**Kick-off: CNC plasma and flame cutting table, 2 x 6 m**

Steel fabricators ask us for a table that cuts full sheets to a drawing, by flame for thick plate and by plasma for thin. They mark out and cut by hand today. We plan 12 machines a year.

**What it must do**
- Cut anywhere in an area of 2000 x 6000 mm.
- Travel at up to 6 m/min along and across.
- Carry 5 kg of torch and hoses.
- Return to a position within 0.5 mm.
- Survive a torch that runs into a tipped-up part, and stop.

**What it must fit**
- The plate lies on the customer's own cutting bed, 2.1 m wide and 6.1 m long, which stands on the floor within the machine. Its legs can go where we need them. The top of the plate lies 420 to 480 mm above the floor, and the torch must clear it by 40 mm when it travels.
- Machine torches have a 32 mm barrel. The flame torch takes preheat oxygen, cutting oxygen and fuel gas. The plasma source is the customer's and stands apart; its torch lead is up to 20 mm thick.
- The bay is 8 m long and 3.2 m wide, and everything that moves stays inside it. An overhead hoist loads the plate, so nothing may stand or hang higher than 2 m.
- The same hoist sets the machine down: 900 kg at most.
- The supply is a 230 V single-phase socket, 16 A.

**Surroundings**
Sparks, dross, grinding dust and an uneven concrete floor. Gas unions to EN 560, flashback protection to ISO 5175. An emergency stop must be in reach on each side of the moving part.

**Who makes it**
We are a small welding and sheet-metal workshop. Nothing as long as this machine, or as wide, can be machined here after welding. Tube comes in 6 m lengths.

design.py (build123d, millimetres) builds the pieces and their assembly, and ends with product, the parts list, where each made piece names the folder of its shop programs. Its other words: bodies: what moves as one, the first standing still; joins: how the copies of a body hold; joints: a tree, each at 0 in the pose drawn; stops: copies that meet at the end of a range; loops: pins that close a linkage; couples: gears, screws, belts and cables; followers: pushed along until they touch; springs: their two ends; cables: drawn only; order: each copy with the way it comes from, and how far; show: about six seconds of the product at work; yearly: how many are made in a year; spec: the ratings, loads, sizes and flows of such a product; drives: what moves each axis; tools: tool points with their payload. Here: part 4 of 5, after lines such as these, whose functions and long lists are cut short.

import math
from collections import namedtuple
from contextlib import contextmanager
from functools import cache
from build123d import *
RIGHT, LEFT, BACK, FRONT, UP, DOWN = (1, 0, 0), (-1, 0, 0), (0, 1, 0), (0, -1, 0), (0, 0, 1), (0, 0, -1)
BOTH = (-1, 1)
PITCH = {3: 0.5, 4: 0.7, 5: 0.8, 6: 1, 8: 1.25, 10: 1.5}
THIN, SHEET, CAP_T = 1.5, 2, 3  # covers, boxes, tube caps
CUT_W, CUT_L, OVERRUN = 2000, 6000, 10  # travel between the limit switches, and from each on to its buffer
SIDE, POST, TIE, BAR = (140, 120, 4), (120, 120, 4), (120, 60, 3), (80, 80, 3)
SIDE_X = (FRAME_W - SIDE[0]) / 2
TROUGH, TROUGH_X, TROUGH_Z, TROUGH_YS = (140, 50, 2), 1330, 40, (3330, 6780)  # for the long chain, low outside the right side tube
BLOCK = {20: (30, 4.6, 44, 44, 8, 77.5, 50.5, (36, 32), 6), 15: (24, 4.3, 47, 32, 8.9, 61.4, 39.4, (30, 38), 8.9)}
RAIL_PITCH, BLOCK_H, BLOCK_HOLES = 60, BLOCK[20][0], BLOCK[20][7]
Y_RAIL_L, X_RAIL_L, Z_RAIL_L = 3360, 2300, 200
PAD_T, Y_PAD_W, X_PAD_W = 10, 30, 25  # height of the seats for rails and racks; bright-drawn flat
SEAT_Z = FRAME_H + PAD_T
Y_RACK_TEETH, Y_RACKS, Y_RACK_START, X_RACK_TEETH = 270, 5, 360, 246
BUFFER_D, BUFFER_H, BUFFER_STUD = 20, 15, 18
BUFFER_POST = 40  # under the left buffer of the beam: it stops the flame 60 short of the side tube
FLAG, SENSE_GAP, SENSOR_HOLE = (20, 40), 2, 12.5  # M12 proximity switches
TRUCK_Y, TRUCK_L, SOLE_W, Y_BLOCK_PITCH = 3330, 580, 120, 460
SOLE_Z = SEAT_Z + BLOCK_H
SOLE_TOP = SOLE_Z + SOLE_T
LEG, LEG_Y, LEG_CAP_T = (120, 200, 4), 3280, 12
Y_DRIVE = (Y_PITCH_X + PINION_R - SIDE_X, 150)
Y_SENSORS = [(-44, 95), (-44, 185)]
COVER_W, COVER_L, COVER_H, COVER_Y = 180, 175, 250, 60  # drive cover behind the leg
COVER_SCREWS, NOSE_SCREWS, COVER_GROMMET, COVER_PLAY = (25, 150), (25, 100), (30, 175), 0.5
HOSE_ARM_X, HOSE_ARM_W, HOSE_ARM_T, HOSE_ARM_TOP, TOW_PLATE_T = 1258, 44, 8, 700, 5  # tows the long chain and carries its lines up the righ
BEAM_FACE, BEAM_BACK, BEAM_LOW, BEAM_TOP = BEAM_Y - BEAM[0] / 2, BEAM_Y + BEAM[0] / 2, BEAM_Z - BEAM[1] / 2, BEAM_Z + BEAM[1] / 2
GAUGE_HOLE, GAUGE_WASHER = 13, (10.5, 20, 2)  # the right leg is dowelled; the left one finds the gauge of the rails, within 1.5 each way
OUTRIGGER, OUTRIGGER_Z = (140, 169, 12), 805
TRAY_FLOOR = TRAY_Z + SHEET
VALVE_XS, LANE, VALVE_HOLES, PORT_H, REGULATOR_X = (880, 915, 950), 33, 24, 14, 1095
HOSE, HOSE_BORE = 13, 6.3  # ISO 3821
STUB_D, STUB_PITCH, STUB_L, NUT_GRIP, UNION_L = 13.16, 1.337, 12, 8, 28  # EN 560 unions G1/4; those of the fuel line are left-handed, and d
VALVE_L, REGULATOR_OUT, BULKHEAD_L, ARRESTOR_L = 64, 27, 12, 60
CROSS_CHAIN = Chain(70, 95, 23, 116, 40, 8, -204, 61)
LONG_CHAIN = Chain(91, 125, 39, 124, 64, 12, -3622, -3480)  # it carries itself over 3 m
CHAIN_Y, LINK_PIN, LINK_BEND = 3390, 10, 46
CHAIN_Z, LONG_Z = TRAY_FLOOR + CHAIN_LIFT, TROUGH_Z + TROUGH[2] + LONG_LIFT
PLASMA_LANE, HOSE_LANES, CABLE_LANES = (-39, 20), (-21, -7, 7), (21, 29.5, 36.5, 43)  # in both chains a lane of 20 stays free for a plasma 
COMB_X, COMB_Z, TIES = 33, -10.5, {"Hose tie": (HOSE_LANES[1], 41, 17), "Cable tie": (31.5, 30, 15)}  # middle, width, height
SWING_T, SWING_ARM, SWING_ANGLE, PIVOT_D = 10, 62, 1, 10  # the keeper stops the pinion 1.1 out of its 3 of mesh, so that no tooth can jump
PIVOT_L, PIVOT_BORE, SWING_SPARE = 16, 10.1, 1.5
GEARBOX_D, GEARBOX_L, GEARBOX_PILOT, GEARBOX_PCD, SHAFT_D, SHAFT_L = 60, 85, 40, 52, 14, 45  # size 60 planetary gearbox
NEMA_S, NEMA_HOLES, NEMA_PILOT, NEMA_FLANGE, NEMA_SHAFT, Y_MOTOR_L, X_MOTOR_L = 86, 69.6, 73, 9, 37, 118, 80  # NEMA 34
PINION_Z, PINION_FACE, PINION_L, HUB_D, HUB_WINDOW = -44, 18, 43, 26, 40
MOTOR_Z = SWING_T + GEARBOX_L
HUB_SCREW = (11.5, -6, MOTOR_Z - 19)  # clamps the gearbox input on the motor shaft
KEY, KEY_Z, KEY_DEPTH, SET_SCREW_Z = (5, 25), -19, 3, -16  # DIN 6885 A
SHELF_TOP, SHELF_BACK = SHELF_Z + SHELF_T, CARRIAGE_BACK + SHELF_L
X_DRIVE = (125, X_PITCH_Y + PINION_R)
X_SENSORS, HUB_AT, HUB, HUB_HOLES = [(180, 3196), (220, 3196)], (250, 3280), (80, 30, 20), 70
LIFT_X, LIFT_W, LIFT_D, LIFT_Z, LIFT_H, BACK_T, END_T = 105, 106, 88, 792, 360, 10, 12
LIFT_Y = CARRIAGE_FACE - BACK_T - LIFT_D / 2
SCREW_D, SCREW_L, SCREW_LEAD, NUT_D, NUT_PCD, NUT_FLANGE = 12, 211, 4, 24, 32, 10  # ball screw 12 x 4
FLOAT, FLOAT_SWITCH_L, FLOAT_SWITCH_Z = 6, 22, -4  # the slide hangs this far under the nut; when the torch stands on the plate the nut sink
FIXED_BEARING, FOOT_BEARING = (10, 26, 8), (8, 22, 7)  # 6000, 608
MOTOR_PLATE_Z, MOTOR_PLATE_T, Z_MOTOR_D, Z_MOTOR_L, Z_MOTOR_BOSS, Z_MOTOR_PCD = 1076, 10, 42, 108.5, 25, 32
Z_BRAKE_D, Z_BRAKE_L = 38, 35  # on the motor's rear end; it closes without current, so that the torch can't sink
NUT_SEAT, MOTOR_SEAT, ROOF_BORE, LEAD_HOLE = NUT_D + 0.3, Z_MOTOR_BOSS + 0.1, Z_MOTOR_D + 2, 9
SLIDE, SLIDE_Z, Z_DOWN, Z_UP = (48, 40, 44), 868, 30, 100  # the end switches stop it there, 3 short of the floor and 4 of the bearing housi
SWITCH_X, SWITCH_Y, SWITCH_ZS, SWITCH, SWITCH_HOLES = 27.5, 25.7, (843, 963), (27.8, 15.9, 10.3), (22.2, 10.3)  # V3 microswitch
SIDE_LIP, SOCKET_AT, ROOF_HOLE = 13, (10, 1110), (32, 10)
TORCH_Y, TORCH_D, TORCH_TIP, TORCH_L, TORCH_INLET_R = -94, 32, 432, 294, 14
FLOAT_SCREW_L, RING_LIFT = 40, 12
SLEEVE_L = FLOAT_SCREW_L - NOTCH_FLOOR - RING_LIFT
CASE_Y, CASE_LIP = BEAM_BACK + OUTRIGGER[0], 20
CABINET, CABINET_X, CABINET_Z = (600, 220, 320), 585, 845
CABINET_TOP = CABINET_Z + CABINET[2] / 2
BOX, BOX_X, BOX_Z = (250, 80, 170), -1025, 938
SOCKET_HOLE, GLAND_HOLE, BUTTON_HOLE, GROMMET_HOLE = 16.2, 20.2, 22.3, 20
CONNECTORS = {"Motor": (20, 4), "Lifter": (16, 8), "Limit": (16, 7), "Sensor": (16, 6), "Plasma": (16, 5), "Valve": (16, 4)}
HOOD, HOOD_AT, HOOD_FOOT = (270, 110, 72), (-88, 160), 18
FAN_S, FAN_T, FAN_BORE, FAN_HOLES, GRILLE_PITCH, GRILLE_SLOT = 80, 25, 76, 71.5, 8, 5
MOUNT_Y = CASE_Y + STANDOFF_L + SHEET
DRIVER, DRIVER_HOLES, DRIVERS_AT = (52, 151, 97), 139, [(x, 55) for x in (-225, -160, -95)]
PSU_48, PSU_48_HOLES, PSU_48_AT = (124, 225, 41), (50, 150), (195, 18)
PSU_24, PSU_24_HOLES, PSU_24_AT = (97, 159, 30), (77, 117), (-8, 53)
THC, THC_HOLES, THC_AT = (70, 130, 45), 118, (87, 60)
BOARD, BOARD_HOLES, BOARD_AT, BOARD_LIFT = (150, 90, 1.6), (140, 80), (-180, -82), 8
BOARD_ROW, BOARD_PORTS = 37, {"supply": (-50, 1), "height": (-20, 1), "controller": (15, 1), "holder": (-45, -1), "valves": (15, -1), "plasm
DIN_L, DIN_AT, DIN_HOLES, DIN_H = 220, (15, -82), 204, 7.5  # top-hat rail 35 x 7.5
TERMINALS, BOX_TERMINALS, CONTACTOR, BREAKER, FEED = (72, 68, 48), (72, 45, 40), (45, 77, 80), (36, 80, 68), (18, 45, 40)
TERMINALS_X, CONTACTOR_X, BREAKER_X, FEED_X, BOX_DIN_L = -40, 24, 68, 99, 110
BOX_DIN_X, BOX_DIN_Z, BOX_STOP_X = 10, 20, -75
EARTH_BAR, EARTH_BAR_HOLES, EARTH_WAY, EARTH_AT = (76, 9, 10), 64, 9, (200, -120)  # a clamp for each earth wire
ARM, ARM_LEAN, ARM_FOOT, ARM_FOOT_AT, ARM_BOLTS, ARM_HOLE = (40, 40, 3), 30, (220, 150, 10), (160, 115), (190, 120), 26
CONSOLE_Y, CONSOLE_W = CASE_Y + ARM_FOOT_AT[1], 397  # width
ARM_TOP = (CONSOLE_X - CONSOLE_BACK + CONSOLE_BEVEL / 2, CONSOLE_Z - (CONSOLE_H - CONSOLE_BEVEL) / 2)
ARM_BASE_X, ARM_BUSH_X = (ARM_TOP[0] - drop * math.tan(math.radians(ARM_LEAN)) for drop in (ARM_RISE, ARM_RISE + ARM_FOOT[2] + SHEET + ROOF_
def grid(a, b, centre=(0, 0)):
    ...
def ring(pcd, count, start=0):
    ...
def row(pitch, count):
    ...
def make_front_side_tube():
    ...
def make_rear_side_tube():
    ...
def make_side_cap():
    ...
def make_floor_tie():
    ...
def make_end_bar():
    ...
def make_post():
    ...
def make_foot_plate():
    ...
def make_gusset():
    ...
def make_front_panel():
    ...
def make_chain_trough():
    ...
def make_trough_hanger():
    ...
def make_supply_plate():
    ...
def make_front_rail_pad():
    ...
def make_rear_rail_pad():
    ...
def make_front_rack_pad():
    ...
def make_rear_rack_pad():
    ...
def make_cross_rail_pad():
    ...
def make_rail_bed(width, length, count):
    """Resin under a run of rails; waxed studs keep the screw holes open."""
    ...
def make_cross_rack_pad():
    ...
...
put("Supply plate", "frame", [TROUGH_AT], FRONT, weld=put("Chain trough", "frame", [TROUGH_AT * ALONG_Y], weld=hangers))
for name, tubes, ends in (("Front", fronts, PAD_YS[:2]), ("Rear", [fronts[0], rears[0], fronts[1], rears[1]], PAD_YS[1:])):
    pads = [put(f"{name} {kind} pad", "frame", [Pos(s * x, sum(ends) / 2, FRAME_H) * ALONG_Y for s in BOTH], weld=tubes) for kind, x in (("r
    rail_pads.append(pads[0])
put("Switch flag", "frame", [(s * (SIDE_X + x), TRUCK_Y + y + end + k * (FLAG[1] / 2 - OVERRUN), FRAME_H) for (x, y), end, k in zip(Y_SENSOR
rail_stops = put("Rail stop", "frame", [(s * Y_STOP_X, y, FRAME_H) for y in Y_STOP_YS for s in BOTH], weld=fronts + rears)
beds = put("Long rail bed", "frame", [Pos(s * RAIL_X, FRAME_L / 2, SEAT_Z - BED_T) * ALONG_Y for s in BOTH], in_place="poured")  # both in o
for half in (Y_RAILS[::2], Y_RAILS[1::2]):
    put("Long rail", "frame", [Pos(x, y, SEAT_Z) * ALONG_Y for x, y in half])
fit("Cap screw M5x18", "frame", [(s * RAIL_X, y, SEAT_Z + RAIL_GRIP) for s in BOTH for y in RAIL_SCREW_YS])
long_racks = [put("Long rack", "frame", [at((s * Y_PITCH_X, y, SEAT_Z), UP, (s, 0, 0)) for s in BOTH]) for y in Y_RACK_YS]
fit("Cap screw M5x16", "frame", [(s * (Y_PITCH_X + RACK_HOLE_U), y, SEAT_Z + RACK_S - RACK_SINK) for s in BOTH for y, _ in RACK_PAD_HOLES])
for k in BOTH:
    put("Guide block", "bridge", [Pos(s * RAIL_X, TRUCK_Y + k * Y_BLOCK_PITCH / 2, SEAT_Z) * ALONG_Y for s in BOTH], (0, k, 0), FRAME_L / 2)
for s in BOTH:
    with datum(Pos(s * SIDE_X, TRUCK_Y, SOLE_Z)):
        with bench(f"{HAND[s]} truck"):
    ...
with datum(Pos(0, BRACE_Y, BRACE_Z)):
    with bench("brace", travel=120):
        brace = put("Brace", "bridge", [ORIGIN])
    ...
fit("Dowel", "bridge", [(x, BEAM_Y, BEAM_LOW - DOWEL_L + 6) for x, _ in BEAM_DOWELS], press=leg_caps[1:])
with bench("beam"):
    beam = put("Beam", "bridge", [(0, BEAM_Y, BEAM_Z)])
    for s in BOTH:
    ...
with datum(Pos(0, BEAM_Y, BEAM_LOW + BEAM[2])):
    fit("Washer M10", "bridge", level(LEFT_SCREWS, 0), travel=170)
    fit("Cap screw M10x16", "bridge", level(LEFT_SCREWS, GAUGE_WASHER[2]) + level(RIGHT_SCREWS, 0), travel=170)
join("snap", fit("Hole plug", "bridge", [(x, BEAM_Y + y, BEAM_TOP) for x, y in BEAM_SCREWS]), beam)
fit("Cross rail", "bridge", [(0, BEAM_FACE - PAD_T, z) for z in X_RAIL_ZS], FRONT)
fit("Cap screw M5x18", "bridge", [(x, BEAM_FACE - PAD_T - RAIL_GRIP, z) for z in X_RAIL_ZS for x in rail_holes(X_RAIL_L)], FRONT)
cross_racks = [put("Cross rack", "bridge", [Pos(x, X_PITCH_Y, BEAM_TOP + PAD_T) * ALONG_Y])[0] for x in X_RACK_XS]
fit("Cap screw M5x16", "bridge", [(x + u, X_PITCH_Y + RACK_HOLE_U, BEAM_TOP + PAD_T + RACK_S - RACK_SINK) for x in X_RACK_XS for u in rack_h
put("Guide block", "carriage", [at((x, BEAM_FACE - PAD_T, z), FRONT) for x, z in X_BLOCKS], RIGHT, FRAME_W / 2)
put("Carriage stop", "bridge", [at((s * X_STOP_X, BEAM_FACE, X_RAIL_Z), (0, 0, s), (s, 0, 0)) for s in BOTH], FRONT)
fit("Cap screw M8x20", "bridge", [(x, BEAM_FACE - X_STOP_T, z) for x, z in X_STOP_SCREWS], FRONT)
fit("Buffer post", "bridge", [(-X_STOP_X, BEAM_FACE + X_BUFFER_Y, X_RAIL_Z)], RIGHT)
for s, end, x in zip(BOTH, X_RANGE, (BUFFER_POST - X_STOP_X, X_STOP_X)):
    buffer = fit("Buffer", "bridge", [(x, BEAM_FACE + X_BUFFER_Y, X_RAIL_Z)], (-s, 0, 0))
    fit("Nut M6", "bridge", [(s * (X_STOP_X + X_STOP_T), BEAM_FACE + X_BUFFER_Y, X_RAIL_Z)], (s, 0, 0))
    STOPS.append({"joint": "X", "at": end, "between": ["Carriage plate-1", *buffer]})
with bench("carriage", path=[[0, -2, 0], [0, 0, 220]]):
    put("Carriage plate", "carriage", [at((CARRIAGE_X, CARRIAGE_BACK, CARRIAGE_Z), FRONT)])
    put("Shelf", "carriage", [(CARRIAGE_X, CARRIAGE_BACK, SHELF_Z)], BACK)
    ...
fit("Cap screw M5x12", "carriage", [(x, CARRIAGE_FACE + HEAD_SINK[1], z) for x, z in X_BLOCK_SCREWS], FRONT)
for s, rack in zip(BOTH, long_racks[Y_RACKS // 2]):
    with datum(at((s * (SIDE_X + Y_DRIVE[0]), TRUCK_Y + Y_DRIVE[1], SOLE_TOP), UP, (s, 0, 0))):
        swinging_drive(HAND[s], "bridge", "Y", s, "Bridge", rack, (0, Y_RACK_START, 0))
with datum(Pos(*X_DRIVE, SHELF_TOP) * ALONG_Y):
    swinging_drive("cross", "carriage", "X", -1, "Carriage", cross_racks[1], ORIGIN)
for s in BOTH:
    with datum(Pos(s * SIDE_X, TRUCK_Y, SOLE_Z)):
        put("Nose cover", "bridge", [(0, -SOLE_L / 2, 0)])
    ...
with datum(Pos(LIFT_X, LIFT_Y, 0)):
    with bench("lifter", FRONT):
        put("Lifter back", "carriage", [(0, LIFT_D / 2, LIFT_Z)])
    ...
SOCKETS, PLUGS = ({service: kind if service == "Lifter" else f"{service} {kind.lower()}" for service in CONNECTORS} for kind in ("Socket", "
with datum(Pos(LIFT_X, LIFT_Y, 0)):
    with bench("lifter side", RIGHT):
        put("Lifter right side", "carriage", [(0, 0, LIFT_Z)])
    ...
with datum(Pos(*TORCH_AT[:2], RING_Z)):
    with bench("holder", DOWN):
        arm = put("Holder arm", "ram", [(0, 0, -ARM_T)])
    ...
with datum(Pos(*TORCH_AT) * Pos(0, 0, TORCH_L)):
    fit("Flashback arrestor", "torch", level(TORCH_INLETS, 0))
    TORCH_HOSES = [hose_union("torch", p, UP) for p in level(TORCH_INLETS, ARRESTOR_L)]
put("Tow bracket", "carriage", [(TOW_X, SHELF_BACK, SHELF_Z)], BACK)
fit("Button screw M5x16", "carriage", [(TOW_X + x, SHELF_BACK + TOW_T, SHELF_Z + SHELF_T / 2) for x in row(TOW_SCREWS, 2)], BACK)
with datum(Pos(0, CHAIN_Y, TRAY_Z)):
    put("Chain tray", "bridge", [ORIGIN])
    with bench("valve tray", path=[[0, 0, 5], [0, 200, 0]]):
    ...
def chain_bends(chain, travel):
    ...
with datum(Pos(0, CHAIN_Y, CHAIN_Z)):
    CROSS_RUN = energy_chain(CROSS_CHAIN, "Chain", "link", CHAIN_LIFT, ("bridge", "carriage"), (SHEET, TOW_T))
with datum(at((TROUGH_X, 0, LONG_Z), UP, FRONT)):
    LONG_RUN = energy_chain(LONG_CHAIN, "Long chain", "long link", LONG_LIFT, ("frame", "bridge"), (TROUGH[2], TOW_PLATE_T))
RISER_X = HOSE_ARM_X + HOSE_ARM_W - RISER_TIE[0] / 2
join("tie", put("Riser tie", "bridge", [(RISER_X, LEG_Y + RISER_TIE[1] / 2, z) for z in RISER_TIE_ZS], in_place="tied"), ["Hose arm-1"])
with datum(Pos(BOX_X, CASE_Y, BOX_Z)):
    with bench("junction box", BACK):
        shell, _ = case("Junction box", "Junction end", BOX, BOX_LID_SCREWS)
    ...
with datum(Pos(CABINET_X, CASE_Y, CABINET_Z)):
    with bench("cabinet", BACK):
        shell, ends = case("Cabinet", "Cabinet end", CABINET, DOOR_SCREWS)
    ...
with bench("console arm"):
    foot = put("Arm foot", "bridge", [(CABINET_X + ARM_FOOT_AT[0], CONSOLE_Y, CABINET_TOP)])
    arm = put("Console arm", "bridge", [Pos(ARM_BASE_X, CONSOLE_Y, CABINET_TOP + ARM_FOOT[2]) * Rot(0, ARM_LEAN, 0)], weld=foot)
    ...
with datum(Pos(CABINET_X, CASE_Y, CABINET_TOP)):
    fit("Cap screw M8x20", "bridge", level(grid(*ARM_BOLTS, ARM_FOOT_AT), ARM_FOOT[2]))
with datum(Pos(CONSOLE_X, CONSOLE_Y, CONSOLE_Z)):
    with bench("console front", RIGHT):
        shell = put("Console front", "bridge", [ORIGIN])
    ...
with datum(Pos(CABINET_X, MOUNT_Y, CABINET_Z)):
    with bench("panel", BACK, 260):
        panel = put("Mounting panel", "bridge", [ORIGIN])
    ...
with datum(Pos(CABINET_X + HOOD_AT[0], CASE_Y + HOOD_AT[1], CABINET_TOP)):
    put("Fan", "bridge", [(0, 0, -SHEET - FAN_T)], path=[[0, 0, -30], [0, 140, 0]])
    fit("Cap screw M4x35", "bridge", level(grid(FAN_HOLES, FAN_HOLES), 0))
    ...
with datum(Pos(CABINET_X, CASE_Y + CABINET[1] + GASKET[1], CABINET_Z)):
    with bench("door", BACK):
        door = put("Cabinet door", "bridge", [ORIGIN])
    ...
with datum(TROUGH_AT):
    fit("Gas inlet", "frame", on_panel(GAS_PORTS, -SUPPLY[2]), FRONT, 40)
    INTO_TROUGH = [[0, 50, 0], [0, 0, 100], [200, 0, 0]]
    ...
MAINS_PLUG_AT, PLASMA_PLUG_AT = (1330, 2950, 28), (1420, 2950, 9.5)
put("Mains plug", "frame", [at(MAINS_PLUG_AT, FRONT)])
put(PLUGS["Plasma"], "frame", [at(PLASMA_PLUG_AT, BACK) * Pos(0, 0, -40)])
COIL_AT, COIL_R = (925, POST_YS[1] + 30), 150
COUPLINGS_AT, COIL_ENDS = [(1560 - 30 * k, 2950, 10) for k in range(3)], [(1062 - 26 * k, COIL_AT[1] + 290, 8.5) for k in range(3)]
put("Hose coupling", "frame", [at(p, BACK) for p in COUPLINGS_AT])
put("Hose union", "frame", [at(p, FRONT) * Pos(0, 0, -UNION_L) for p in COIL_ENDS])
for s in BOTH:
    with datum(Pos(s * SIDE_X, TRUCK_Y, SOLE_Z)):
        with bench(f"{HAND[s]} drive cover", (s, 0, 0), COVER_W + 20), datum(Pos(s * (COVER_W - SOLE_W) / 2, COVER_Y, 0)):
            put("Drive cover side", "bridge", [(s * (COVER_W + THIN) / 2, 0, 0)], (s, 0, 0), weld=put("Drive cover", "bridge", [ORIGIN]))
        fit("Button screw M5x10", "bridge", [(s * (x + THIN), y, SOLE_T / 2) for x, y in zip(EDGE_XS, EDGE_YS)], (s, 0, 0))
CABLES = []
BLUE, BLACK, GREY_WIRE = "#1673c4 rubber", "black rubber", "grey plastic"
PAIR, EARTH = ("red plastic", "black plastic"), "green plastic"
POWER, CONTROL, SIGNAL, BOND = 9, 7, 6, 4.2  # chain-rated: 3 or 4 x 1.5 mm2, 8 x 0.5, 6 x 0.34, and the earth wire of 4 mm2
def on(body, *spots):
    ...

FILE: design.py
def bent(d, corners):
    """Points and directions along straight runs, with each corner rounded to four diameters where there is room."""
    spots = [p for _, p in corners]
    ways = [(b - a).normalized() for a, b in zip(spots, spots[1:])]
    cuts = [0, *[4 * d * math.tan(math.radians(a.get_angle(b)) / 2) for a, b in zip(ways, ways[1:])], 0]
    room = [min(1, 0.98 * (b - a).length / max(u + v, 1)) for a, b, u, v in zip(spots, spots[1:], cuts, cuts[1:])]
    through = [(*corners[0], ways[0])]
    for k, (body, p) in enumerate(corners[1:-1], 1):
        cut = max(cuts[k] * min(room[k - 1], room[k]), 0.5)
        through += [(body, p - ways[k - 1] * cut, ways[k - 1]), (body, p + ways[k] * cut, ways[k])]
    return [[body, list(p), list(way)] for body, p, way in [*through, (*corners[-1], ways[-1])]]


def cable(d, finish, corners):
    CABLES.append({"d": d, "finish": finish, "through": bent(d, corners)})


def pair(body, across, *spots):
    """Two single wires side by side."""
    for colour, s in zip(PAIR, BOTH):
        cable(1.6, colour, on(body, *[Vector(*p) + Vector(across) * s for p in spots]))


def chained(run, d, finish, lane, before, after):
    """Through an energy chain, from the comb of its fixed end to that of its moving end."""
    links = [[link, list((place * Pos(run.chain.pitch / 2, lane)).position), list(place.x_axis.direction)] for link, place in zip(run.links, run.places)]
    into, out = (on(body, (eye * Pos(COMB_X, lane)).position) for body, eye in run.ends)
    CABLES.append({"d": d, "finish": finish, "through": bent(d, before + into) + links + bent(d, out + after)})


def moved(p, x=None, y=None, z=None):
    return [old if new is None else new for old, new in zip(p, (x, y, z))]


def to_bridge(d, finish, lane, k, supply, onward):
    """From the supply plate through the long chain and up the hose arm, where the cables lie behind the hoses."""
    x, up, back = TROUGH_X + lane, RISER_X + (k - 1) * (HOSE + 1), LEG_Y + HOSE_ARM_T
    if d == HOSE:
        trough, riser = [(x, 3490, LONG_Z)], [(up, back + d / 2, z) for z in (LONG_Z + 2 * LONG_CHAIN.radius, HOSE_ARM_TOP + 20)]
    else:
        trough, riser = [(x, 3470, supply[-1][2]), (x, 3550, LONG_Z)], [*[(up, back + HOSE + d / 2, z) for z in (440, HOSE_ARM_TOP)], (up, 3385, 758)]
    chained(LONG_RUN, d, finish, lane, on("frame", *supply, *trough), on("bridge", (x, 3415, LONG_Z + 2 * LONG_CHAIN.radius), *riser, *onward(up)))


# Gas: preheat oxygen, fuel and cutting oxygen, from the inlet over long chain, regulator, valve, cross chain and arrestor to the torch
for k, (inlet, lane, regulator, valve, torch) in enumerate(zip(INLET_HOSES, HOSE_LANES, REGULATOR_HOSES, VALVE_HOSES, [TORCH_HOSES[j] for j in (1, 0, 2)])):
    y, aside = CHAIN_Y + lane, (HOSE + 1) * k
    to_bridge(HOSE, BLUE, lane, k, [inlet, moved(inlet, y=3400)], lambda x: [moved(regulator[0], x=x, z=815), moved(regulator[0], z=815), regulator[0]])
    cable(HOSE, BLUE, on("bridge", regulator[1], valve[0]))
    chained(CROSS_RUN, HOSE, BLUE, lane, on("bridge", valve[1], moved(valve[1], x=780), (600, y, 986), (30, y, 986), (-60, y, 1050), (-130, y, CHAIN_Z)),
            on("carriage", (150 + aside, y, CHAIN_Z + 2 * CROSS_CHAIN.radius), (275 + aside, 3110, 1135 - aside), (255 + aside, 2980, 1030 - 2 * aside))
            + on("torch", (140 + aside, torch[1], 970 - 1.5 * aside), moved(torch, z=900 - aside), torch))
    turns = [(COIL_R - aside + 8 * math.sin(n), n * math.pi / 2, TIE[1] + 8 + 5 * (12 - n)) for n in range(2, 13)]
    coiled = [["frame", [COIL_AT[0] + r * math.cos(a), COIL_AT[1] + r * math.sin(a), z], [-math.sin(a), math.cos(a), 0]] for r, a, z in turns]
    arch = [(1330, 260 + aside, 240), (1060, 220 + aside, 260), (860 + aside, 170 + aside, 330 - aside), (770 + aside, 140, 170), (775 + aside, 80, 130)]
    lead = on("frame", COUPLINGS_AT[k], moved(COUPLINGS_AT[k], y=2720 + aside), *[(x, COIL_AT[1] + v, z) for x, v, z in arch])
    CABLES.append({"d": HOSE, "finish": BLUE, "through": bent(HOSE, lead) + coiled + [["frame", COIL_ENDS[k], BACK]]})


def terminal(place, across, along, high):
    return [CABINET_X + place[0] + across, MOUNT_Y + high, CABINET_Z + place[1] + along], BACK

def wire(d, finish, start, end, depth=128):
    """Inside the cabinet: out of one terminal, square across in front of the devices, into the other."""
    a, b = (moved(p, y=MOUNT_Y + depth) if way == BACK else moved(p, x=p[0] + max(22, depth - 126) * way[0]) for p, way in (start, end))
    knee = [moved(a, x=b[0], y=b[1])] if min(abs(a[0] - b[0]), abs(a[2] - b[2])) > 9 * d and start[1] == BACK else []
    cable(d, finish, on("bridge", start[0], a, *knee, b, end[0]))


def din(x, size, across, side):
    return terminal((x, DIN_AT[1]), across, side * 0.38 * size[1], 0.7 * size[2] + 4)


def supply(place, size, across):
    return terminal(place, across, 11 - size[1] / 2, 20)


def board(port):
    x, side = BOARD_PORTS[port]
    return terminal(BOARD_AT, -x, side * BOARD_ROW, BOARD_LIFT - SHEET + BOARD[2])


def module(place, size, k):
    return terminal(place, 0, 34 * k, size[2])


def floor_lead(plug, inlet):
    return [plug, moved(plug, y=3060), moved(inlet, y=3220), moved(inlet, y=3370)]


# Mains, and the plasma source's control lead: plug, gland in the supply plate, long chain, cabinet
feed = din(FEED_X, FEED, 0, -1)[0]
to_bridge(POWER, BLACK, CABLE_LANES[0], 0, floor_lead(MAINS_PLUG_AT, MAINS_INLET), lambda x: [moved(MAINS_GLAND, x=x, z=758), moved(MAINS_GLAND, x=1000), moved(MAINS_GLAND, x=800), moved(feed, y=MAINS_GLAND[1]), feed])
to_bridge(CONTROL, GREY_WIRE, CABLE_LANES[1], 1, floor_lead(PLASMA_PLUG_AT, PLASMA_INLET), lambda x: [(x, 3634, 758), moved(PLASMA[1], x=1000), PLASMA[1]])


def earth_wire(way, depth, *spots):
    """From a clamp of its own on the earth bar; 2.5 mm2."""
    clamp = terminal(EARTH_AT, row(EARTH_WAY, 6)[way], -EARTH_BAR[1] / 2, 4)[0]
    below = moved(clamp, z=CABINET_Z - 145)
    cable(3.6, EARTH, on("bridge", clamp, below, moved(below, y=MOUNT_Y + depth), *spots))


for way, (end, _), depth in ((1, din(FEED_X, FEED, 6, 1), 80), (2, supply(PSU_24_AT, PSU_24, 29), 110), (4, supply(PSU_48_AT, PSU_48, 42), 60)):
    earth_wire(way, depth, moved(end, y=MOUNT_Y + depth), end)
for way, depth, (end, ahead) in ((0, 26, CASE_LUG), (5, 60, BOND_LUG)):
    earth_wire(way, depth, moved(ahead, y=MOUNT_Y + depth), ahead, end)
earth_wire(3, 178, (CABINET_X, MOUNT_Y + 178, CABINET_Z - 145), moved(DOOR_LUG[1], CABINET_X, MOUNT_Y + 190), *DOOR_LUG[::-1])  # slack, to lay the door aside
to_bridge(BOND, EARTH, CABLE_LANES[3], 2, [*FRAME_LUG, moved(FRAME_LUG[1], y=3380)], lambda x: [(x, 3648, 758), (1080, 3648, 700), moved(TRUCK_LUG[1], x=960), TRUCK_LUG[0]])
y = CHAIN_Y + CABLE_LANES[3]
chained(CROSS_RUN, BOND, EARTH, CABLE_LANES[3], on("bridge", CARRIAGE_LUG[0], moved(CARRIAGE_LUG[1], x=90), (90, 3500, 960), (70, 3480, 1012), (0, y, 1012), (-120, y, CHAIN_Z)),
        on("carriage", (250, y, CHAIN_Z + 2 * CROSS_CHAIN.radius), (250, 3300, 1205), moved(LIFTER_LUG[1], x=215), *LIFTER_LUG[::-1]))

# Inside the cabinet. The go and return wires of each circuit are drawn as one
wire(5, "brown plastic", din(FEED_X, FEED, -3, 1), din(BREAKER_X, BREAKER, 0, -1), 96)
wire(5, "brown plastic", din(BREAKER_X, BREAKER, 9, 1), din(CONTACTOR_X, CONTACTOR, 11, -1))
wire(5, "brown plastic", din(BREAKER_X, BREAKER, -9, 1), supply(PSU_24_AT, PSU_24, 16), 140)
wire(5, "brown plastic", din(CONTACTOR_X, CONTACTOR, 11, 1), supply(PSU_48_AT, PSU_48, 28), 112)
wire(4, "red plastic", supply(PSU_24_AT, PSU_24, -5), din(TERMINALS_X, TERMINALS, -9, 1), 100)
wire(4, "red plastic", din(TERMINALS_X, TERMINALS, 21, 1), din(CONTACTOR_X, CONTACTOR, -11, 1), 100)  # 24 V and stop circuit to contact and coil
wire(4, "red plastic", din(CONTACTOR_X, CONTACTOR, -11, -1), board("supply"), 106)
wire(4, GREY_WIRE, module(THC_AT, THC, 0), board("height"), 150)
wire(4, GREY_WIRE, din(TERMINALS_X, TERMINALS, 9, 1), module(THC_AT, THC, 1), 156)
wire(4, GREY_WIRE, din(TERMINALS_X, TERMINALS, -27, 1), board("controller"), 90)
wire(4, GREY_WIRE, din(TERMINALS_X, TERMINALS, -33, -1), board("holder"), 80)
for k, (driver, socket) in enumerate(zip(DRIVERS_AT, ((LEFT_MOTOR[0], RIGHT), (CROSS_MOTOR[0], RIGHT), (RIGHT_MOTOR[0], LEFT)))):
    wire(5, "red plastic", module(driver, DRIVER, 0), supply(PSU_48_AT, PSU_48, -40 + 19 * k), 122 + 6 * k)
    wire(7, BLACK, module(driver, DRIVER, -1), socket, 148 + 6 * k)
    wire(3, GREY_WIRE, module(driver, DRIVER, 1), din(TERMINALS_X, TERMINALS, -21 + 6 * k, 1), 160 + 4 * k)
wire(4, GREY_WIRE, din(TERMINALS_X, TERMINALS, -27, -1), (LEFT_LIMITS[0], RIGHT), 160)
wire(4, GREY_WIRE, din(TERMINALS_X, TERMINALS, -15, -1), (SENSORS[0], RIGHT), 165)
wire(5, GREY_WIRE, module(THC_AT, THC, -1), (LIFTER[0], RIGHT), 180)
wire(4, GREY_WIRE, board("valves"), (VALVES[0], LEFT), 175)
wire(4, GREY_WIRE, board("plasma"), (PLASMA[0], LEFT), 180)
wire(4, GREY_WIRE, module(THC_AT, THC, -1), (PLASMA[0], LEFT), 148)
wire(4, GREY_WIRE, din(TERMINALS_X, TERMINALS, 27, -1), (RIGHT_LIMITS[0], LEFT), 167)

FAN_LEAD = (CABINET_X + HOOD_AT[0] + FAN_S / 2, CASE_Y + HOOD_AT[1], CABINET_TOP - 15)
for colour, across, s in zip(PAIR, (15, 27), BOTH):
    wire(1.6, colour, din(TERMINALS_X, TERMINALS, across, 1), (moved(FAN_LEAD, y=FAN_LEAD[1] + s), RIGHT), FAN_LEAD[1] + s - MOUNT_Y)
for x, lane in VALVES_AT:
    coil_plug, plug = (x - 39, CHAIN_Y + lane, TRAY_FLOOR + 50), VALVES[1]
    cable(3.5, BLACK, on("bridge", coil_plug, moved(coil_plug, x=x - 56), moved(coil_plug, x - 56, CASE_Y + 5), moved(coil_plug, 960, 3540), moved(plug, x=960), plug))

# Console: controller cable and stop circuit, inside the arm
for d, v, across, end in ((8, -4, 3, CONTROLLER_PORT), (5, 5, 33, CONSOLE_START)):
    start, slope = din(TERMINALS_X, TERMINALS, across, 1)[0], math.tan(math.radians(ARM_LEAN))
    low, high = (start[0], CONSOLE_Y + v, ARM_TOP[1] - (ARM_TOP[0] - start[0]) / slope), (ARM_TOP[0] + 60 * slope, CONSOLE_Y + v, ARM_TOP[1] + 60)
    cable(d, GREY_WIRE, on("bridge", start, moved(start, y=low[1]), (ARM_BASE_X - 60 * slope, low[1], CABINET_TOP - 50), high, moved(end, x=high[0] + 20), end))
pair("bridge", BACK, CONSOLE_START, moved(CONSOLE_START, x=920), moved(CONSOLE_STOP, x=920), CONSOLE_STOP)

# Trucks: motor and switch leads leave by the grommet in the inner wall
for s, (motor, switches) in zip(BOTH, (BOX_LEFT, (RIGHT_MOTOR, RIGHT_LIMITS))):
    x, y, z = s * (SIDE_X - 15), TRUCK_Y + COVER_Y + COVER_GROMMET[0], SOLE_Z + COVER_GROMMET[1]
    lead = (s * (SIDE_X + Y_DRIVE[0] - NEMA_S / 2 - 6), TRUCK_Y + Y_DRIVE[1], SOLE_TOP + MOTOR_Z + Y_MOTOR_L - 50)

    def onward(u, v, w, plug):
        over = [(u, v, plug[2]), moved(plug, x=1000)] if s > 0 else [(-u, v, 780), moved(plug, x=-u - 170, z=780), moved(plug, x=-u - 170)]
        return [(s * u, v, w), *over, plug]

    cable(POWER, BLACK, on(f"{HAND[s]} swing", lead) + on("bridge", moved(lead, x=x), moved(lead, x, y), *onward(1070, y, lead[2], motor[1])))
    for (u, v), k in zip(Y_SENSORS, BOTH):
        top = (s * (SIDE_X + u), TRUCK_Y + v, SEAT_Z + SENSE_GAP + 55)
        cable(3.5, GREY_WIRE, on("bridge", top, moved(top, z=560), (x, y + 2 * k, 620), (x, y + 2 * k, z - 4), *onward(1058, y + 2 * k, z - 4, switches[1])))

# Junction box, and its two cables through the outriggers to the cabinet
for k, (d, left, right, cabinet) in enumerate(zip((POWER, CONTROL), BOX_LEFT, BOX_RIGHT, (LEFT_MOTOR, LEFT_LIMITS))):
    for (inner, _), s in ((left, -1), (right, 1)):
        clamp = (BOX_X + BOX_DIN_X + s * (9 + 18 * k), CASE_Y + SHEET + 0.7 * BOX_TERMINALS[2] + 4, BOX_Z + BOX_DIN_Z - 0.38 * BOX_TERMINALS[1])
        front = (clamp[0], CASE_Y + 58, BOX_Z - 45 + 15 * k)
        cable(4, GREY_WIRE, on("bridge", inner, moved(inner, x=inner[0] - s * 16), moved(front, x=inner[0] - s * (46 - 26 * k)), front, moved(clamp, y=front[1]), clamp))
    y, z = CHAIN_Y + 5 - 10 * k, OUTRIGGER_Z + 26
    cable(d, BLACK, on("bridge", right[1], moved(right[1], x=-800), (-650, y, z), (90 + 16 * k, y, z), moved(cabinet[1], x=170), cabinet[1]))
for colour, s in zip(PAIR, BOTH):
    start, end = moved(BOX_STOP, x=BOX_STOP[0] + 5 * s), (BOX_X + BOX_DIN_X - 30 - 3 * s, CASE_Y + 14, BOX_Z + BOX_DIN_Z - BOX_TERMINALS[1] / 2)
    cable(1.6, colour, on("bridge", start, moved(start, y=end[1]), moved(start, y=end[1], z=BOX_Z - 20 + 2 * s), moved(end, z=BOX_Z - 20 + 2 * s), end))

# Carriage: motor, lifter and sensor cables share the chain with the hoses
MOTOR_LEAD = (X_DRIVE[0], X_DRIVE[1] - NEMA_S / 2 - 6, SHELF_TOP + MOTOR_Z + X_MOTOR_L - 50)
HUB_PORTS = [(HUB_AT[0] + x, HUB_AT[1], SHELF_TOP + HUB[2] + 10) for x in row(12, 5)]
ENDS = (on("carriage", (215, 3380, MOTOR_LEAD[2]), moved(MOTOR_LEAD, 205, 3170), moved(MOTOR_LEAD, y=3170)) + on("cross swing", MOTOR_LEAD),
        on("carriage", (235, 3390, 1100), moved(LIFTER_PORT[1], x=240), LIFTER_PORT[1]), on("carriage", moved(HUB_PORTS[4], y=3390, z=1110), moved(HUB_PORTS[4], z=1090), HUB_PORTS[4]))
for (_, plug), d, lane, end in zip((CROSS_MOTOR, LIFTER, SENSORS), (POWER, CONTROL, SIGNAL), CABLE_LANES, ENDS):
    y = CHAIN_Y + lane
    chained(CROSS_RUN, d, BLACK, lane, on("bridge", plug, moved(plug, x=160 + lane), (200 - 2 * lane, 3480, 1000), (110 - 2 * lane, y, 1000), (-120, y, CHAIN_Z)),
            on("carriage", (150 + 2 * lane, y, CHAIN_Z + 2 * CROSS_CHAIN.radius)) + end)
for (x, y), port in zip(X_SENSORS, HUB_PORTS[::3]):
    top = (x, y, BEAM_TOP + PAD_T + SENSE_GAP + 55)
    cable(3.5, GREY_WIRE, on("carriage", top, moved(top, z=1045), moved(port, z=1045), port))
for lead, port, x in zip(TOUCH_LEADS, HUB_PORTS[1:], (182, 190)):
    cable(3.5, GREY_WIRE, on("torch", lead, moved(lead, z=700), (x, lead[1], 720)) + on("carriage", (x, 3110, 770), (x, 3110, 1092), moved(port, z=1092), port))

# Inside the lifter: socket to motor, end switches and float switch, whose lead has a bow of slack for the stroke
socket, riser, cap = LIFTER_PORT[0], LIFT_X + ROOF_HOLE[0], (LIFT_X + 7, LIFT_Y, MOTOR_PLATE_Z + MOTOR_PLATE_T + Z_MOTOR_L + Z_BRAKE_L + 2.5)
for k in BOTH:  # one pair for the motor, one for its brake
    low, high = socket[2] + k, cap[2] + k
    pair("carriage", BACK, moved(socket, z=low), moved(socket, x=riser + k, z=low), moved(socket, x=riser + k, z=high), moved(cap, z=high))
for z, s in zip(SWITCH_ZS, BOTH):
    for colour, (along, across), k in zip(PAIR, ((21, 4.5), (-9, -15)), BOTH):  # closed contact, common
        tab, lane = (LIFT_X + SWITCH_X + SWITCH[2] / 2, LIFT_Y + SWITCH_Y - across, z + s * along), LIFT_Y + 7 + 2 * s + k
        entry = [moved(tab, LIFT_X + 48, lane, tab[2] + s * 14), moved(tab, z=tab[2] + s * 14)] if k < 0 else [moved(tab, LIFT_X + 48, lane, z + s * 30), moved(tab, z=z + s * 30)]
        cable(1.6, colour, on("carriage", socket, moved(socket, x=riser - 1), (riser, lane, 1092), (LIFT_X + 48, lane, 1075), *entry, tab))
x, front = LIFT_X - 46, LIFT_Y - 32
cable(3, GREY_WIRE, on("carriage", socket, moved(socket, x=riser - 4), (riser - 4, front, 1097), (x, front, 1097), (x, front, 1020))
      + on("ram", (x, LIFT_Y + 32, 960), (x, LIFT_Y, 900), moved(FLOAT_LEAD, x=x), FLOAT_LEAD))


# ---------------------------------------------------------------- show


def rolled(run, travel):
    return {link: bend - drawn for link, bend, drawn in zip(run.links, chain_bends(run.chain, travel), chain_bends(run.chain, 0))}


def work_cycle():
    """Lift, run out, touch off, cut across, along and aslant, lift and run back."""
    moves, here = [], (0, 0)

    def go(x, y, seconds):
        nonlocal here
        count = round(3 * max(abs(x - here[0]) / CROSS_CHAIN.pitch, abs(y - here[1]) / LONG_CHAIN.pitch))
        for k in range(1, count + 1):
            u, v = (a + (b - a) * k / count for a, b in zip(here, (x, y)))
            moves.append({"move": {"X": u, "Y": v, **rolled(CROSS_RUN, u), **rolled(LONG_RUN, -v)}, "seconds": seconds / count, "steady": True})
        here = x, y

    left, right = X_RANGE[0] + OVERRUN, X_RANGE[1] - OVERRUN
    moves.append({"move": {"Z": Z_UP}, "seconds": 0.5})
    go(left, -1500, 1.2)
    moves.append({"move": {"Z": 3 - Z_DOWN}, "seconds": 0.5})
    moves.append({"move": {"Z": -Z_DOWN, "float": 3}, "seconds": 0.15})
    moves.append({"move": {"Z": 9 - Z_DOWN, "float": 0}, "seconds": 0.2})
    go(right, -1500, 1.6)
    go(right, -700, 0.6)
    go(0, 400, 0.9)
    moves.append({"move": {"Z": Z_UP}, "seconds": 0.4})
    go(0, 0, 0.4)
    moves.append({"move": {"Z": 0}, "seconds": 0.4})
    return moves


# ---------------------------------------------------------------- parts list

STEEL, DC01, ALU = "mild steel S235", "steel DC01", "aluminium 6061-T6"
GREY, RED, ZINC = "#7189a5 paint", "#c4212e paint", "zinc steel"
MADE = [
    (STEEL, GREY, "Floor tie, Foot plate, Post, Gusset, Front side tube, Rear side tube, Side cap, End bar, Trough hanger, Chain trough, Supply plate, Front rail pad, Rear rail pad, Front rack pad, Rear rack pad, Switch flag, Rail stop"),
    (STEEL, GREY, "Sole, Left leg, Right leg, Leg cap, Scraper, Hose arm, Tow plate, Brace, Brace flange, Brace nut plate, Tow bracket, Hanger plate, Roof plate, Arm foot, Console arm, Console saddle"),
    (STEEL, RED, "Beam, Beam cap, Cross rail pad, Cross rack pad, Beam flag, Stop nut plate, Outrigger, Carriage stop"),
    (STEEL, ZINC, "Swing plate, Swing lug, Spring seat, Bearing retainer"),
    (DC01, GREY, "Front panel, Nose cover, Drive cover, Drive cover side, Drive inner wall, Drive front wall, Pinion guard, Guard cheek, Lifter front, Cabinet, Cabinet end, Cabinet door, Console back, Back cheek"),
    (DC01, RED, "Chain tray, Valve tray, Lifter left side, Lifter right side, Junction box, Junction end, Junction lid, Fan hood, Hood cheek, Console front, Front cheek"),
    ("galvanised steel DX51D", ZINC, "Mounting panel, Switch bar, Brace shim"),
    (ALU, GREY, "Carriage plate, Shelf"),
    (ALU, RED, "Lifter roof"),
    (ALU, "aluminium", "Lifter back, Lifter floor, Bearing housing, Motor plate, Nut block, Switch cam, Ram, Holder arm, Float ring, Torch collar"),
    ("stainless steel 303", "stainless steel", "Bearing spacer, Pivot spacer, Seat cone"),
    ("spring steel", "blackened steel", "Mesh spring, Float spring"),
    ("FR4", "green plastic", "Relay board"),
]
SAME_AS = {"Beam flag": "Switch flag"}


def thread(male, d, start, end, spots=((0, 0),), pitch=None):
    return [{"male": male, "d": d, "pitch": pitch or PITCH[d], "from": [x, y, start], "to": [x, y, end]} for x, y in spots]


def stub(start, end):
    return [{"male": True, "d": STUB_D, "pitch": STUB_PITCH, "from": start, "to": end}]


def bought(name, material, finish, grams, threads=()):
    return {"bought": name, "material": material, "finish": finish, "grams": grams, **({"threads": threads} if threads else {})}


GUIDE_20, GUIDE_15 = "profile rail and carriage 20, standard, cut to length, 17.8 kN", f"profile rail and carriage 15, flanged, {Z_RAIL_L} long, 11.4 kN"
GEARBOX, RESIN = "planetary gearbox size 60, 5:1, NEMA 34 input, 40 N m", "self-levelling epoxy casting resin for machine beds"
CHAIN, BIG_CHAIN = "energy chain 25 x 100, pitch 70, bend radius 95", "energy chain 45 x 100, pitch 91, bend radius 125"
Y_STEPPER, X_STEPPER = "stepper motor 86 x 118, NEMA 34, keyed shaft 14, 6 A, 8.5 N m", "stepper motor 86 x 80, NEMA 34, keyed shaft 14, 6 A, 4.5 N m"
BALL_SCREW, GEAR_MOTOR = f"ball screw and nut 12 x 4, thread {SCREW_L} long, ends machined, 8.8 kN", "DC motor with planetary gearhead 42, 24 V, 2.8 A, 420 rpm, 0.8 N m, and spring-applied brake on the motor shaft, 24 V 6 W, 0.3 N m"
MICROSWITCH, MUSHROOM = "microswitch V3 with roller lever, 5 A 250 V", "emergency stop mushroom button for a 22 mm hole, twist release, 2 NC"
PUSH_BUTTON = "flush push button for a 22 mm hole, 1 NO"
UNION_NUT, BULKHEAD = thread(False, STUB_D, -NUT_GRIP, 0, pitch=STUB_PITCH), thread(True, 16, 0, -BULKHEAD_L, pitch=1.5) + stub([0, 0, BULKHEAD_END], [0, 0, -BULKHEAD_L])
BOUGHT = {
    "Long rail bed": bought(RESIN, "resin", "dark grey plastic", 460),
    "Cross rail bed": bought(RESIN, "resin", "dark grey plastic", 130),
    "Long rail": bought(GUIDE_20, "bearing steel", "ground steel", 7290),
    "Cross rail": bought(GUIDE_20, "bearing steel", "ground steel", 5040),
    "Guide block": bought(GUIDE_20, "bearing steel", "ground steel", 300, thread(False, 5, BLOCK_H, BLOCK_H - BLOCK[20][8], grid(*BLOCK_HOLES))),
    "Lifter rail": bought(GUIDE_15, "bearing steel", "ground steel", 285),
    "Lifter block": bought(GUIDE_15, "bearing steel", "ground steel", 170, thread(False, 5, BLOCK[15][0], BLOCK[15][0] - BLOCK[15][8], grid(*BLOCK[15][7]))),
    "Long rack": bought("gear rack module 1.5, 20 x 20, drilled, cut to 1272", "steel C45", "bright steel", 3530),
    "Cross rack": bought("gear rack module 1.5, 20 x 20, drilled, cut to 1159", "steel C45", "bright steel", 3220),
    "Pinion": bought("spur pinion module 1.5, 20 teeth, hardened, bore 14 keyed", "steel C45", "blackened steel", 145, [{"male": False, "d": 5, "pitch": 0.8, "from": [HUB_D / 2, 0, SET_SCREW_Z], "to": [9.3, 0, SET_SCREW_Z]}]),
    "Key": bought("parallel key 5 x 5 x 25, round ends, DIN 6885", "steel C45", "steel", 4.7),
    "Gearbox housing": bought(GEARBOX, "steel and aluminium", "aluminium", 850, thread(False, 5, SWING_T, SWING_T + 12, ring(GEARBOX_PCD, 4, 45)) + thread(False, 6, MOTOR_Z, MOTOR_Z - 14, grid(NEMA_HOLES, NEMA_HOLES))),
    "Gearbox carrier": bought(GEARBOX, "alloy steel", "ground steel", 330),
    "Gearbox sun": bought(GEARBOX, "alloy steel", "blackened steel", 190, [{"male": False, "d": 4, "pitch": PITCH[4], "from": moved(HUB_SCREW, y=0.5), "to": moved(HUB_SCREW, y=12)}]),
    "Bridge motor": bought(Y_STEPPER, "laminated steel", "black paint", 2500),
    "Bridge motor rotor": bought(Y_STEPPER, "steel", "ground steel", 1300),
    "Carriage motor": bought(X_STEPPER, "laminated steel", "black paint", 1600),
    "Carriage motor rotor": bought(X_STEPPER, "steel", "ground steel", 730),
    "Ball screw": bought(BALL_SCREW, "bearing steel", "bright steel", 205, thread(True, 10, 34, 20, pitch=1)),
    "Ball nut": bought(BALL_SCREW, "bearing steel", "grey steel", 137),
    "Coupling": bought("beam coupling 20 x 25, bores 8, clamp hubs", "aluminium", "aluminium", 17),
    "Lifter motor": bought(GEAR_MOTOR, "steel and zinc", ZINC, 770, thread(False, 4, 0, 8, ring(Z_MOTOR_PCD, 4, 45))),
    "Lifter motor shaft": bought(GEAR_MOTOR, "steel C45", "steel", 12),
    "Buffer": bought("rubber buffer 20 x 15 M6, one stud 18 mm", "rubber NR", BLACK, 14, thread(True, 6, 0, -BUFFER_STUD)),
    "Buffer post": bought(f"hexagon spacer M6 x {BUFFER_POST}, male and female, 13 across", "steel", ZINC, 44, thread(True, 6, 0, -12) + thread(False, 6, BUFFER_POST, BUFFER_POST - BUFFER_STUD - 2)),
    "Chain link": bought(CHAIN, "PA6-GF30", "black plastic", 73),
    "Chain pins": bought(CHAIN, "PA6", "#e6dc6e plastic", 2),
    "Chain fixed end": bought(CHAIN, "PA6-GF30", "black plastic", 75),
    "Chain moving end": bought(CHAIN, "PA6-GF30", "black plastic", 75),
    "Long chain link": bought(BIG_CHAIN, "PA6-GF30", "black plastic", 180),
    "Long chain fixed end": bought(BIG_CHAIN, "PA6-GF30", "black plastic", 160),
    "Long chain moving end": bought(BIG_CHAIN, "PA6-GF30", "black plastic", 160),
    "Gas valve": bought("solenoid valve 2/2 for oxygen and fuel gas, G1/4, 24 V 8 W, closed at rest", "brass", "nickel", 330,
                        thread(False, 4, 0, 8, [(x, 0) for x in row(VALVE_HOLES, 2)]) + [end for s in BOTH for end in stub([s * VALVE_L / 2, 0, PORT_H], [s * (VALVE_L / 2 - STUB_L), 0, PORT_H])]),
    "Regulator": bought("gas line regulator 0 to 10 bar, G1/4, bulkhead M16 x 1.5", "brass", "chrome", 380, BULKHEAD + stub([-REGULATOR_OUT, 0, PORT_H], [STUB_L - REGULATOR_OUT, 0, PORT_H])),
    "Gas inlet": bought("gas quick-coupling socket ISO 7289, self-closing, G1/4, bulkhead M16 x 1.5", "brass", "brass", 110, BULKHEAD),
    "Flashback arrestor": bought("torch flashback arrestor with non-return valve, ISO 5175-1, G1/4", "brass", "brass", 110, UNION_NUT + stub([0, 0, ARRESTOR_L], [0, 0, ARRESTOR_L - STUB_L])),
    "Hose union": bought("hose union EN 560 G1/4: nut, barbed tail 6.3 and crimped ferrule", "brass", "brass", 30, UNION_NUT),
    "Hose coupling": bought("gas hose quick-coupling probe ISO 7289, with barbed tail 6.3 and crimped ferrule", "brass", "brass", 45),
    "Torch": bought("machine cutting torch, barrel 32, three inlets G1/4, with nozzle", "brass", "nickel", 1200, thread(True, STUB_D, TORCH_L, TORCH_L - STUB_L, TORCH_INLETS, STUB_PITCH)),
    "Limit switch": bought("inductive proximity switch M12 x 1, 4 mm, NPN NC, 24 V", "brass", "nickel", 30, thread(True, 12, 1, 51, pitch=1)),
    "Switch nut": bought("panel nut M12 x 1", "brass", "nickel", 4, thread(False, 12, 0, 4, pitch=1)),
    "Touch switch": bought("inductive proximity switch M8 x 1, 2 mm, NPN NO, 24 V", "stainless steel", "stainless steel", 12, thread(True, 8, 1, 41, pitch=1)),
    "Float switch": bought("inductive proximity switch M8 x 1, short body, 2 mm, NPN NO, 24 V", "stainless steel", "stainless steel", 7, thread(True, 8, 1, FLOAT_SWITCH_L - 4, pitch=1)),
    "Touch switch nut": bought("panel nut M8 x 1", "brass", "nickel", 1.3, thread(False, 8, 0, 3, pitch=1)),
    "End switch": bought(MICROSWITCH, "pbt", "black plastic", 6.1),
    "End switch lever": bought(MICROSWITCH, "stainless steel 304", "stainless steel", 0.8),
    "Sensor hub": bought("passive sensor distributor, four M8 sockets", "pbt", "yellow plastic", 50),
    "Drive supply": bought("switching power supply 230 V to 48 V, 600 W, 12.5 A", "aluminium", "aluminium", 980, thread(False, 4, 0, 4, grid(*PSU_48_HOLES))),
    "Control supply": bought("switching power supply 230 V to 24 V, 150 W, 6.5 A", "aluminium", "aluminium", 480, thread(False, 3, 0, 2, grid(*PSU_24_HOLES))),
    "Stepper driver": bought("stepper driver 24 to 80 V, 7.2 A peak, step and direction", "aluminium", "black paint", 510),
    "Height controller": bought("arc-voltage torch height controller with a current-limited PWM bridge for a DC lifter motor, 24 V 3 A, and a 24 V brake output; its 50:1 divider goes in the plasma source", "ABS V0", GREY_WIRE, 300),
    "Controller": bought("CNC cutting controller, 7 inch screen, keys and USB, 24 V 25 W", "steel", "black paint", 2200),
    "Top-hat rail": bought(f"top-hat rail EN 60715 35 x 7.5, {DIN_L} long", "steel", ZINC, 80),
    "Short top-hat rail": bought(f"top-hat rail EN 60715 35 x 7.5, {BOX_DIN_L} long", "steel", ZINC, 40),
    "Terminal blocks": bought("rail terminal blocks 2.5 mm2, 20 A: 11 two-level, one with a 2 A fuse", "PA6 V0", GREY_WIRE, 150),
    "Box terminals": bought("rail terminal blocks 2.5 mm2, 20 A: 12 single-level", "PA6 V0", GREY_WIRE, 95),
    "Mains terminals": bought("rail terminal blocks 2.5 mm2, 20 A, 500 V: live, neutral and earth", "PA6 V0", GREY_WIRE, 35),
    "Contactor": bought("contactor 9 A, 3 poles and 1 NO, coil 24 V 5 W", "PA6 V0", "white plastic", 420),
    "Circuit breaker": bought("circuit breaker with 30 mA residual-current trip, 2 poles, C10, 230 V", "PA6 V0", "white plastic", 220),
    "Earth terminal": bought("earth ring terminal M5 for 2.5 to 6 mm2", "copper", "tin", 1.6),
    "Earth bar": bought("earth bar with six screw clamps to 6 mm2", "brass", "brass", 50),
    "Air filter": bought("snap-in cabinet inlet filter 150, louvred, with a G3 mat, IP54, for a cut-out of 125", "ABS V0", GREY_WIRE, 170),
    "Door gasket": bought("self-adhesive EPDM foam gasket, 14 x 3", "foam", BLACK, 12),
    "Fan": bought("cabinet fan 80 x 25, 24 V 2 W, 64 m3/h", "pbt", "black plastic", 80),
    "Emergency stop": bought(MUSHROOM, "pa6", "red plastic", 28, thread(True, 22, -13, -0.5, pitch=1.5)),
    "Emergency stop contacts": bought(MUSHROOM, "pa6", GREY_WIRE, 28),
    "Start button": bought(PUSH_BUTTON, "pa6", "green plastic", 18, thread(True, 22, -13, -0.5, pitch=1.5)),
    "Start button contacts": bought(PUSH_BUTTON, "pa6", GREY_WIRE, 20),
    "Button nut": bought("panel nut M22 x 1.5", "pa6", GREY_WIRE, 3, thread(False, 22, 0, 6, pitch=1.5)),
    "Socket nut": bought("panel nut M16 x 1", "brass", "nickel", 2, thread(False, 16, 0, 3, pitch=1)),
    "Motor socket nut": bought("panel nut M20 x 1", "brass", "nickel", 3, thread(False, 20, 0, 3, pitch=1)),
    "Gland": bought("nylon cable gland M20 x 1.5 for a 6 to 12 mm cable", "pa6", "black plastic", 11, thread(True, 20, 0, -9, pitch=1.5)),
    "Gland nut": bought("panel nut M20 x 1.5", "pa6", "black plastic", 2, thread(False, 20, 0, 5, pitch=1.5)),
    "Bulkhead nut": bought("panel nut M16 x 1.5", "brass", "nickel", 6, thread(False, 16, 0, 4, pitch=1.5)),
    "Grommet": bought("rubber grommet for a 20 mm hole, 20 x 15, 1.5 mm panel", "rubber", BLACK, 1.5),
    "Lead bush": bought("snap-in cable bush for a 9 mm hole in a 12 mm wall", "pa6", "black plastic", 0.7),
    "Snap bush": bought("snap-in cable bush for a 28 mm hole in an 8 mm wall", "pa6", "black plastic", 2),
    "Hose tie": bought("nylon cable tie, 4.8 wide, drawn round the hoses", "pa6", "black plastic", 1),
    "Cable tie": bought("nylon cable tie, 4.8 wide, drawn round the cables", "pa6", "black plastic", 0.8),
    "Riser tie": bought("nylon cable tie, 4.8 wide, drawn round the hose arm and its lines", "pa6", "black plastic", 1.3),
    "Hole plug": bought("snap-in plug for a 22 mm hole in a 4 mm wall", "LDPE", "red plastic", 1.6),
    "Mains plug": bought("CEE plug 230 V 16 A, 2 poles and earth", "pa6", "blue plastic", 120),
    "Pivot screw": bought("shoulder screw 10 x 16, M8, ISO 7379, 12.9", "alloy steel", "blackened steel", 24, thread(True, 8, 0, -13)),
    "Float screw": bought(f"shoulder screw 8 x {FLOAT_SCREW_L}, M6, ISO 7379, 12.9", "alloy steel", "blackened steel", 23, thread(True, 6, 0, -11)),
    "Float sleeve": bought(f"spacer sleeve 8.2 x 10 x {SLEEVE_L}", "steel", ZINC, 4.8),
    "Hanger screw": bought(f"shoulder screw 4 x {NUT_FLANGE + FLOAT}, M3, ISO 7379, 12.9", "alloy steel", "blackened steel", 2.7, thread(True, 3, 0, -7)),
    "Spring washer": bought("large or penny washer ISO7093 M6, 18 x 1.6, zinc steel", "steel", ZINC, 2.8),
}
for service, (shell, pins) in CONNECTORS.items():
    rating = "250 V, 10 A, for 1.5 mm2 and a 9 mm cable" if service == "Motor" else "125 V, 5 A, for 0.5 mm2 and a 7 mm cable"
    BOUGHT[SOCKETS[service]] = bought(f"aviation connector GX{shell}-{pins}, panel socket, {rating}", "zinc", "nickel", shell - 7, thread(True, shell, -7.5, 0, pitch=1) + thread(True, shell, 11.5, 2.5, pitch=1))
    BOUGHT[PLUGS[service]] = bought(f"aviation plug GX{shell}-{pins}, {rating}", "zinc", "nickel", 2 * shell - 16, thread(False, shell, 4.5, 11.5, pitch=1))
STANDARD = {"Fixed bearing outer": "BEARING 6000", "Fixed bearing inner": "BEARING 6000", "Foot bearing outer": "BEARING 608", "Foot bearing inner": "BEARING 608", "Lock nut": "ISO4035 M10x1",
            "Clinch nut": "CLINCH M4", "Panel standoff": "STANDOFF M5x15", "Board standoff": "STANDOFF M3x8", "Dowel": "ISO2338 8x16", "Washer M10": "ISO7089 M10"}

for kind, norm in (("Cap screw", "ISO4762"), ("Button screw", "ISO7380"), ("Sunk screw", "ISO10642"), ("Set screw", "ISO4026"), ("Nut M", "ISO4032 M")):
    STANDARD |= {name: name.replace(kind, norm) for name in PLACES if name.startswith(kind)}


def copies(name, piece):
    return [place * piece for place in PLACES[name]]


if __name__ == "__main__":
    assembly = Compound(children=[
        *copies("Floor tie", make_floor_tie()),  # Floor tie
        *copies("Foot plate", make_foot_plate()),  # Foot plate
        *copies("Post", make_post()),  # Post
        *copies("Gusset", make_gusset()),  # Gusset
        *copies("Front side tube", make_front_side_tube()),  # Front side tube
        *copies("Rear side tube", make_rear_side_tube()),  # Rear side tube
        *copies("Side cap", make_side_cap()),  # Side cap
        *copies("End bar", make_end_bar()),  # End bar
        *copies("Front panel", make_front_panel()),  # Front panel
        *copies("Trough hanger", make_trough_hanger()),  # Trough hanger
        *copies("Chain trough", make_chain_trough()),  # Chain trough
        *copies("Supply plate", make_supply_plate()),  # Supply plate
        *copies("Front rail pad", make_front_rail_pad()),  # Front rail pad
        *copies("Front rack pad", make_front_rack_pad()),  # Front rack pad
        *copies("Rear rail pad", make_rear_rail_pad()),  # Rear rail pad
        *copies("Rear rack pad", make_rear_rack_pad()),  # Rear rack pad
        *copies("Switch flag", make_switch_flag()),  # Switch flag
        *copies("Rail stop", make_rail_stop()),  # Rail stop
        *copies("Long rail bed", make_rail_bed(Y_PAD_W, Y_RAIL_L, 2)),  # Long rail bed
        *copies("Long rail", make_rail(20, Y_RAIL_L)),  # Long rail
        *copies("Long rack", make_rack(Y_RACK_TEETH)),  # Long rack
        *copies("Guide block", make_guide_block(20)),  # Guide block
        *copies("Sole", make_sole()),  # Sole
        *copies("Left leg", make_left_leg()),  # Left leg
        *copies("Brace nut plate", make_brace_nut_plate()),  # Brace nut plate
        *copies("Leg cap", make_leg_cap()),  # Leg cap
        *copies("Scraper", make_scraper()),  # Scraper
        *copies("Buffer", make_buffer()),  # Buffer
        *copies("Nut M6", make_nut(6, 10, 5.2)),  # Nut M6
        *copies("Pinion guard", make_pinion_guard()),  # Pinion guard
        *copies("Guard cheek", make_guard_cheek()),  # Guard cheek
        *copies("Limit switch", make_proximity_switch(12, 55)),  # Limit switch
        *copies("Switch nut", make_nut(12, 17, 4)),  # Switch nut
        *copies("Right leg", make_right_leg()),  # Right leg
        *copies("Hose arm", make_hose_arm()),  # Hose arm
        *copies("Tow plate", make_tow_plate()),  # Tow plate
        *copies("Brace", make_brace()),  # Brace
        *copies("Brace flange", make_brace_flange()),  # Brace flange
        *copies("Brace shim", make_brace_shim()),  # Brace shim
        *copies("Dowel", make_dowel()),  # Dowel
        *copies("Beam", make_beam()),  # Beam
        *copies("Stop nut plate", make_stop_nut_plate()),  # Stop nut plate
        *copies("Beam cap", make_beam_cap()),  # Beam cap
        *copies("Cross rail pad", make_cross_rail_pad()),  # Cross rail pad
        *copies("Cross rack pad", make_cross_rack_pad()),  # Cross rack pad
        *copies("Beam flag", make_switch_flag()),  # Beam flag
        *copies("Outrigger", make_outrigger()),  # Outrigger
        *copies("Cross rail bed", make_rail_bed(X_PAD_W, X_RAIL_L, 1)),  # Cross rail bed
        *copies("Washer M10", make_sleeve(*GAUGE_WASHER)),  # Washer M10
        *copies("Hole plug", make_hole_plug()),  # Hole plug
        *copies("Cross rail", make_rail(20, X_RAIL_L)),  # Cross rail
        *copies("Cross rack", make_rack(X_RACK_TEETH)),  # Cross rack
        *copies("Carriage stop", make_carriage_stop()),  # Carriage stop
        *copies("Buffer post", make_buffer_post()),  # Buffer post
        *copies("Carriage plate", make_carriage_plate()),  # Carriage plate
        *copies("Shelf", make_shelf()),  # Shelf
        *copies("Sensor hub", make_sensor_hub()),  # Sensor hub
        *copies("Swing plate", make_swing_plate()),  # Swing plate
        *copies("Swing lug", make_swing_lug()),  # Swing lug
        *copies("Gearbox housing", make_gearbox_housing()),  # Gearbox housing
        *copies("Gearbox carrier", make_gearbox_carrier()),  # Gearbox carrier
        *copies("Gearbox sun", make_gearbox_sun()),  # Gearbox sun
        *copies("Bridge motor", make_stepper(Y_MOTOR_L)),  # Bridge motor
        *copies("Bridge motor rotor", make_stepper_rotor(Y_MOTOR_L)),  # Bridge motor rotor
        *copies("Key", make_key()),  # Key
        *copies("Pinion", make_pinion()),  # Pinion
        *copies("Pivot spacer", make_pivot_spacer()),  # Pivot spacer
        *copies("Pivot screw", make_shoulder_screw(PIVOT_D, PIVOT_L, 8, 13)),  # Pivot screw
        *copies("Spring seat", make_spring_seat()),  # Spring seat
        *copies("Mesh spring", make_mesh_spring()),  # Mesh spring
        *copies("Spring washer", make_sleeve(6.4, 18, 1.6)),  # Spring washer
        *copies("Carriage motor", make_stepper(X_MOTOR_L)),  # Carriage motor
        *copies("Carriage motor rotor", make_stepper_rotor(X_MOTOR_L)),  # Carriage motor rotor
        *copies("Nose cover", make_nose_cover()),  # Nose cover
        *copies("Drive inner wall", make_drive_inner_wall()),  # Drive inner wall
        *copies("Drive front wall", make_drive_front_wall()),  # Drive front wall
        *copies("Grommet", make_grommet(GROMMET_HOLE, 15, THIN)),  # Grommet
        *copies("Lifter back", make_lifter_back()),  # Lifter back
        *copies("Lifter rail", make_rail(15, Z_RAIL_L)),  # Lifter rail
        *copies("Lifter block", make_guide_block(15)),  # Lifter block
        *copies("Lifter floor", make_lifter_floor()),  # Lifter floor
        *copies("Ball screw", make_ball_screw()),  # Ball screw
        *copies("Ball nut", make_ball_nut()),  # Ball nut
        *copies("Nut block", make_nut_block()),  # Nut block
        *copies("Hanger screw", make_shoulder_screw(4, NUT_FLANGE + FLOAT, 3, 7)),  # Hanger screw
        *copies("Float switch", make_proximity_switch(8, FLOAT_SWITCH_L)),  # Float switch
        *copies("Foot bearing outer", make_bearing_ring(FOOT_BEARING, True)),  # Foot bearing outer
        *copies("Foot bearing inner", make_bearing_ring(FOOT_BEARING, False)),  # Foot bearing inner
        *copies("Switch cam", make_switch_cam()),  # Switch cam
        *copies("Bearing housing", make_bearing_housing()),  # Bearing housing
        *copies("Fixed bearing outer", make_bearing_ring(FIXED_BEARING, True)),  # Fixed bearing outer
        *copies("Fixed bearing inner", make_bearing_ring(FIXED_BEARING, False)),  # Fixed bearing inner
        *copies("Bearing retainer", make_bearing_retainer()),  # Bearing retainer
        *copies("Bearing spacer", make_bearing_spacer()),  # Bearing spacer
        *copies("Lock nut", make_nut(10, 16, 5)),  # Lock nut
        *copies("Coupling", make_coupling()),  # Coupling
        *copies("Motor plate", make_motor_plate()),  # Motor plate
        *copies("Lifter motor", make_lifter_motor()),  # Lifter motor
        *copies("Lifter motor shaft", make_lifter_motor_shaft()),  # Lifter motor shaft
        *copies("Lifter roof", make_lifter_roof()),  # Lifter roof
        *copies("Lead bush", make_snap_bush(LEAD_HOLE, END_T)),  # Lead bush
        *copies("Ram", make_ram()),  # Ram
        *copies("Switch bar", make_switch_bar()),  # Switch bar
        *copies("End switch", make_microswitch()),  # End switch
        *copies("End switch lever", make_microswitch_lever()),  # End switch lever
        *copies("Nut M3", make_nut(3, 5.5, 2.4)),  # Nut M3
        *copies("Lifter right side", make_lifter_right_side()),  # Lifter right side
        *copies("Socket", make_socket(*CONNECTORS["Lifter"])),  # Socket
        *copies("Socket nut", make_nut(16, 19, 3)),  # Socket nut
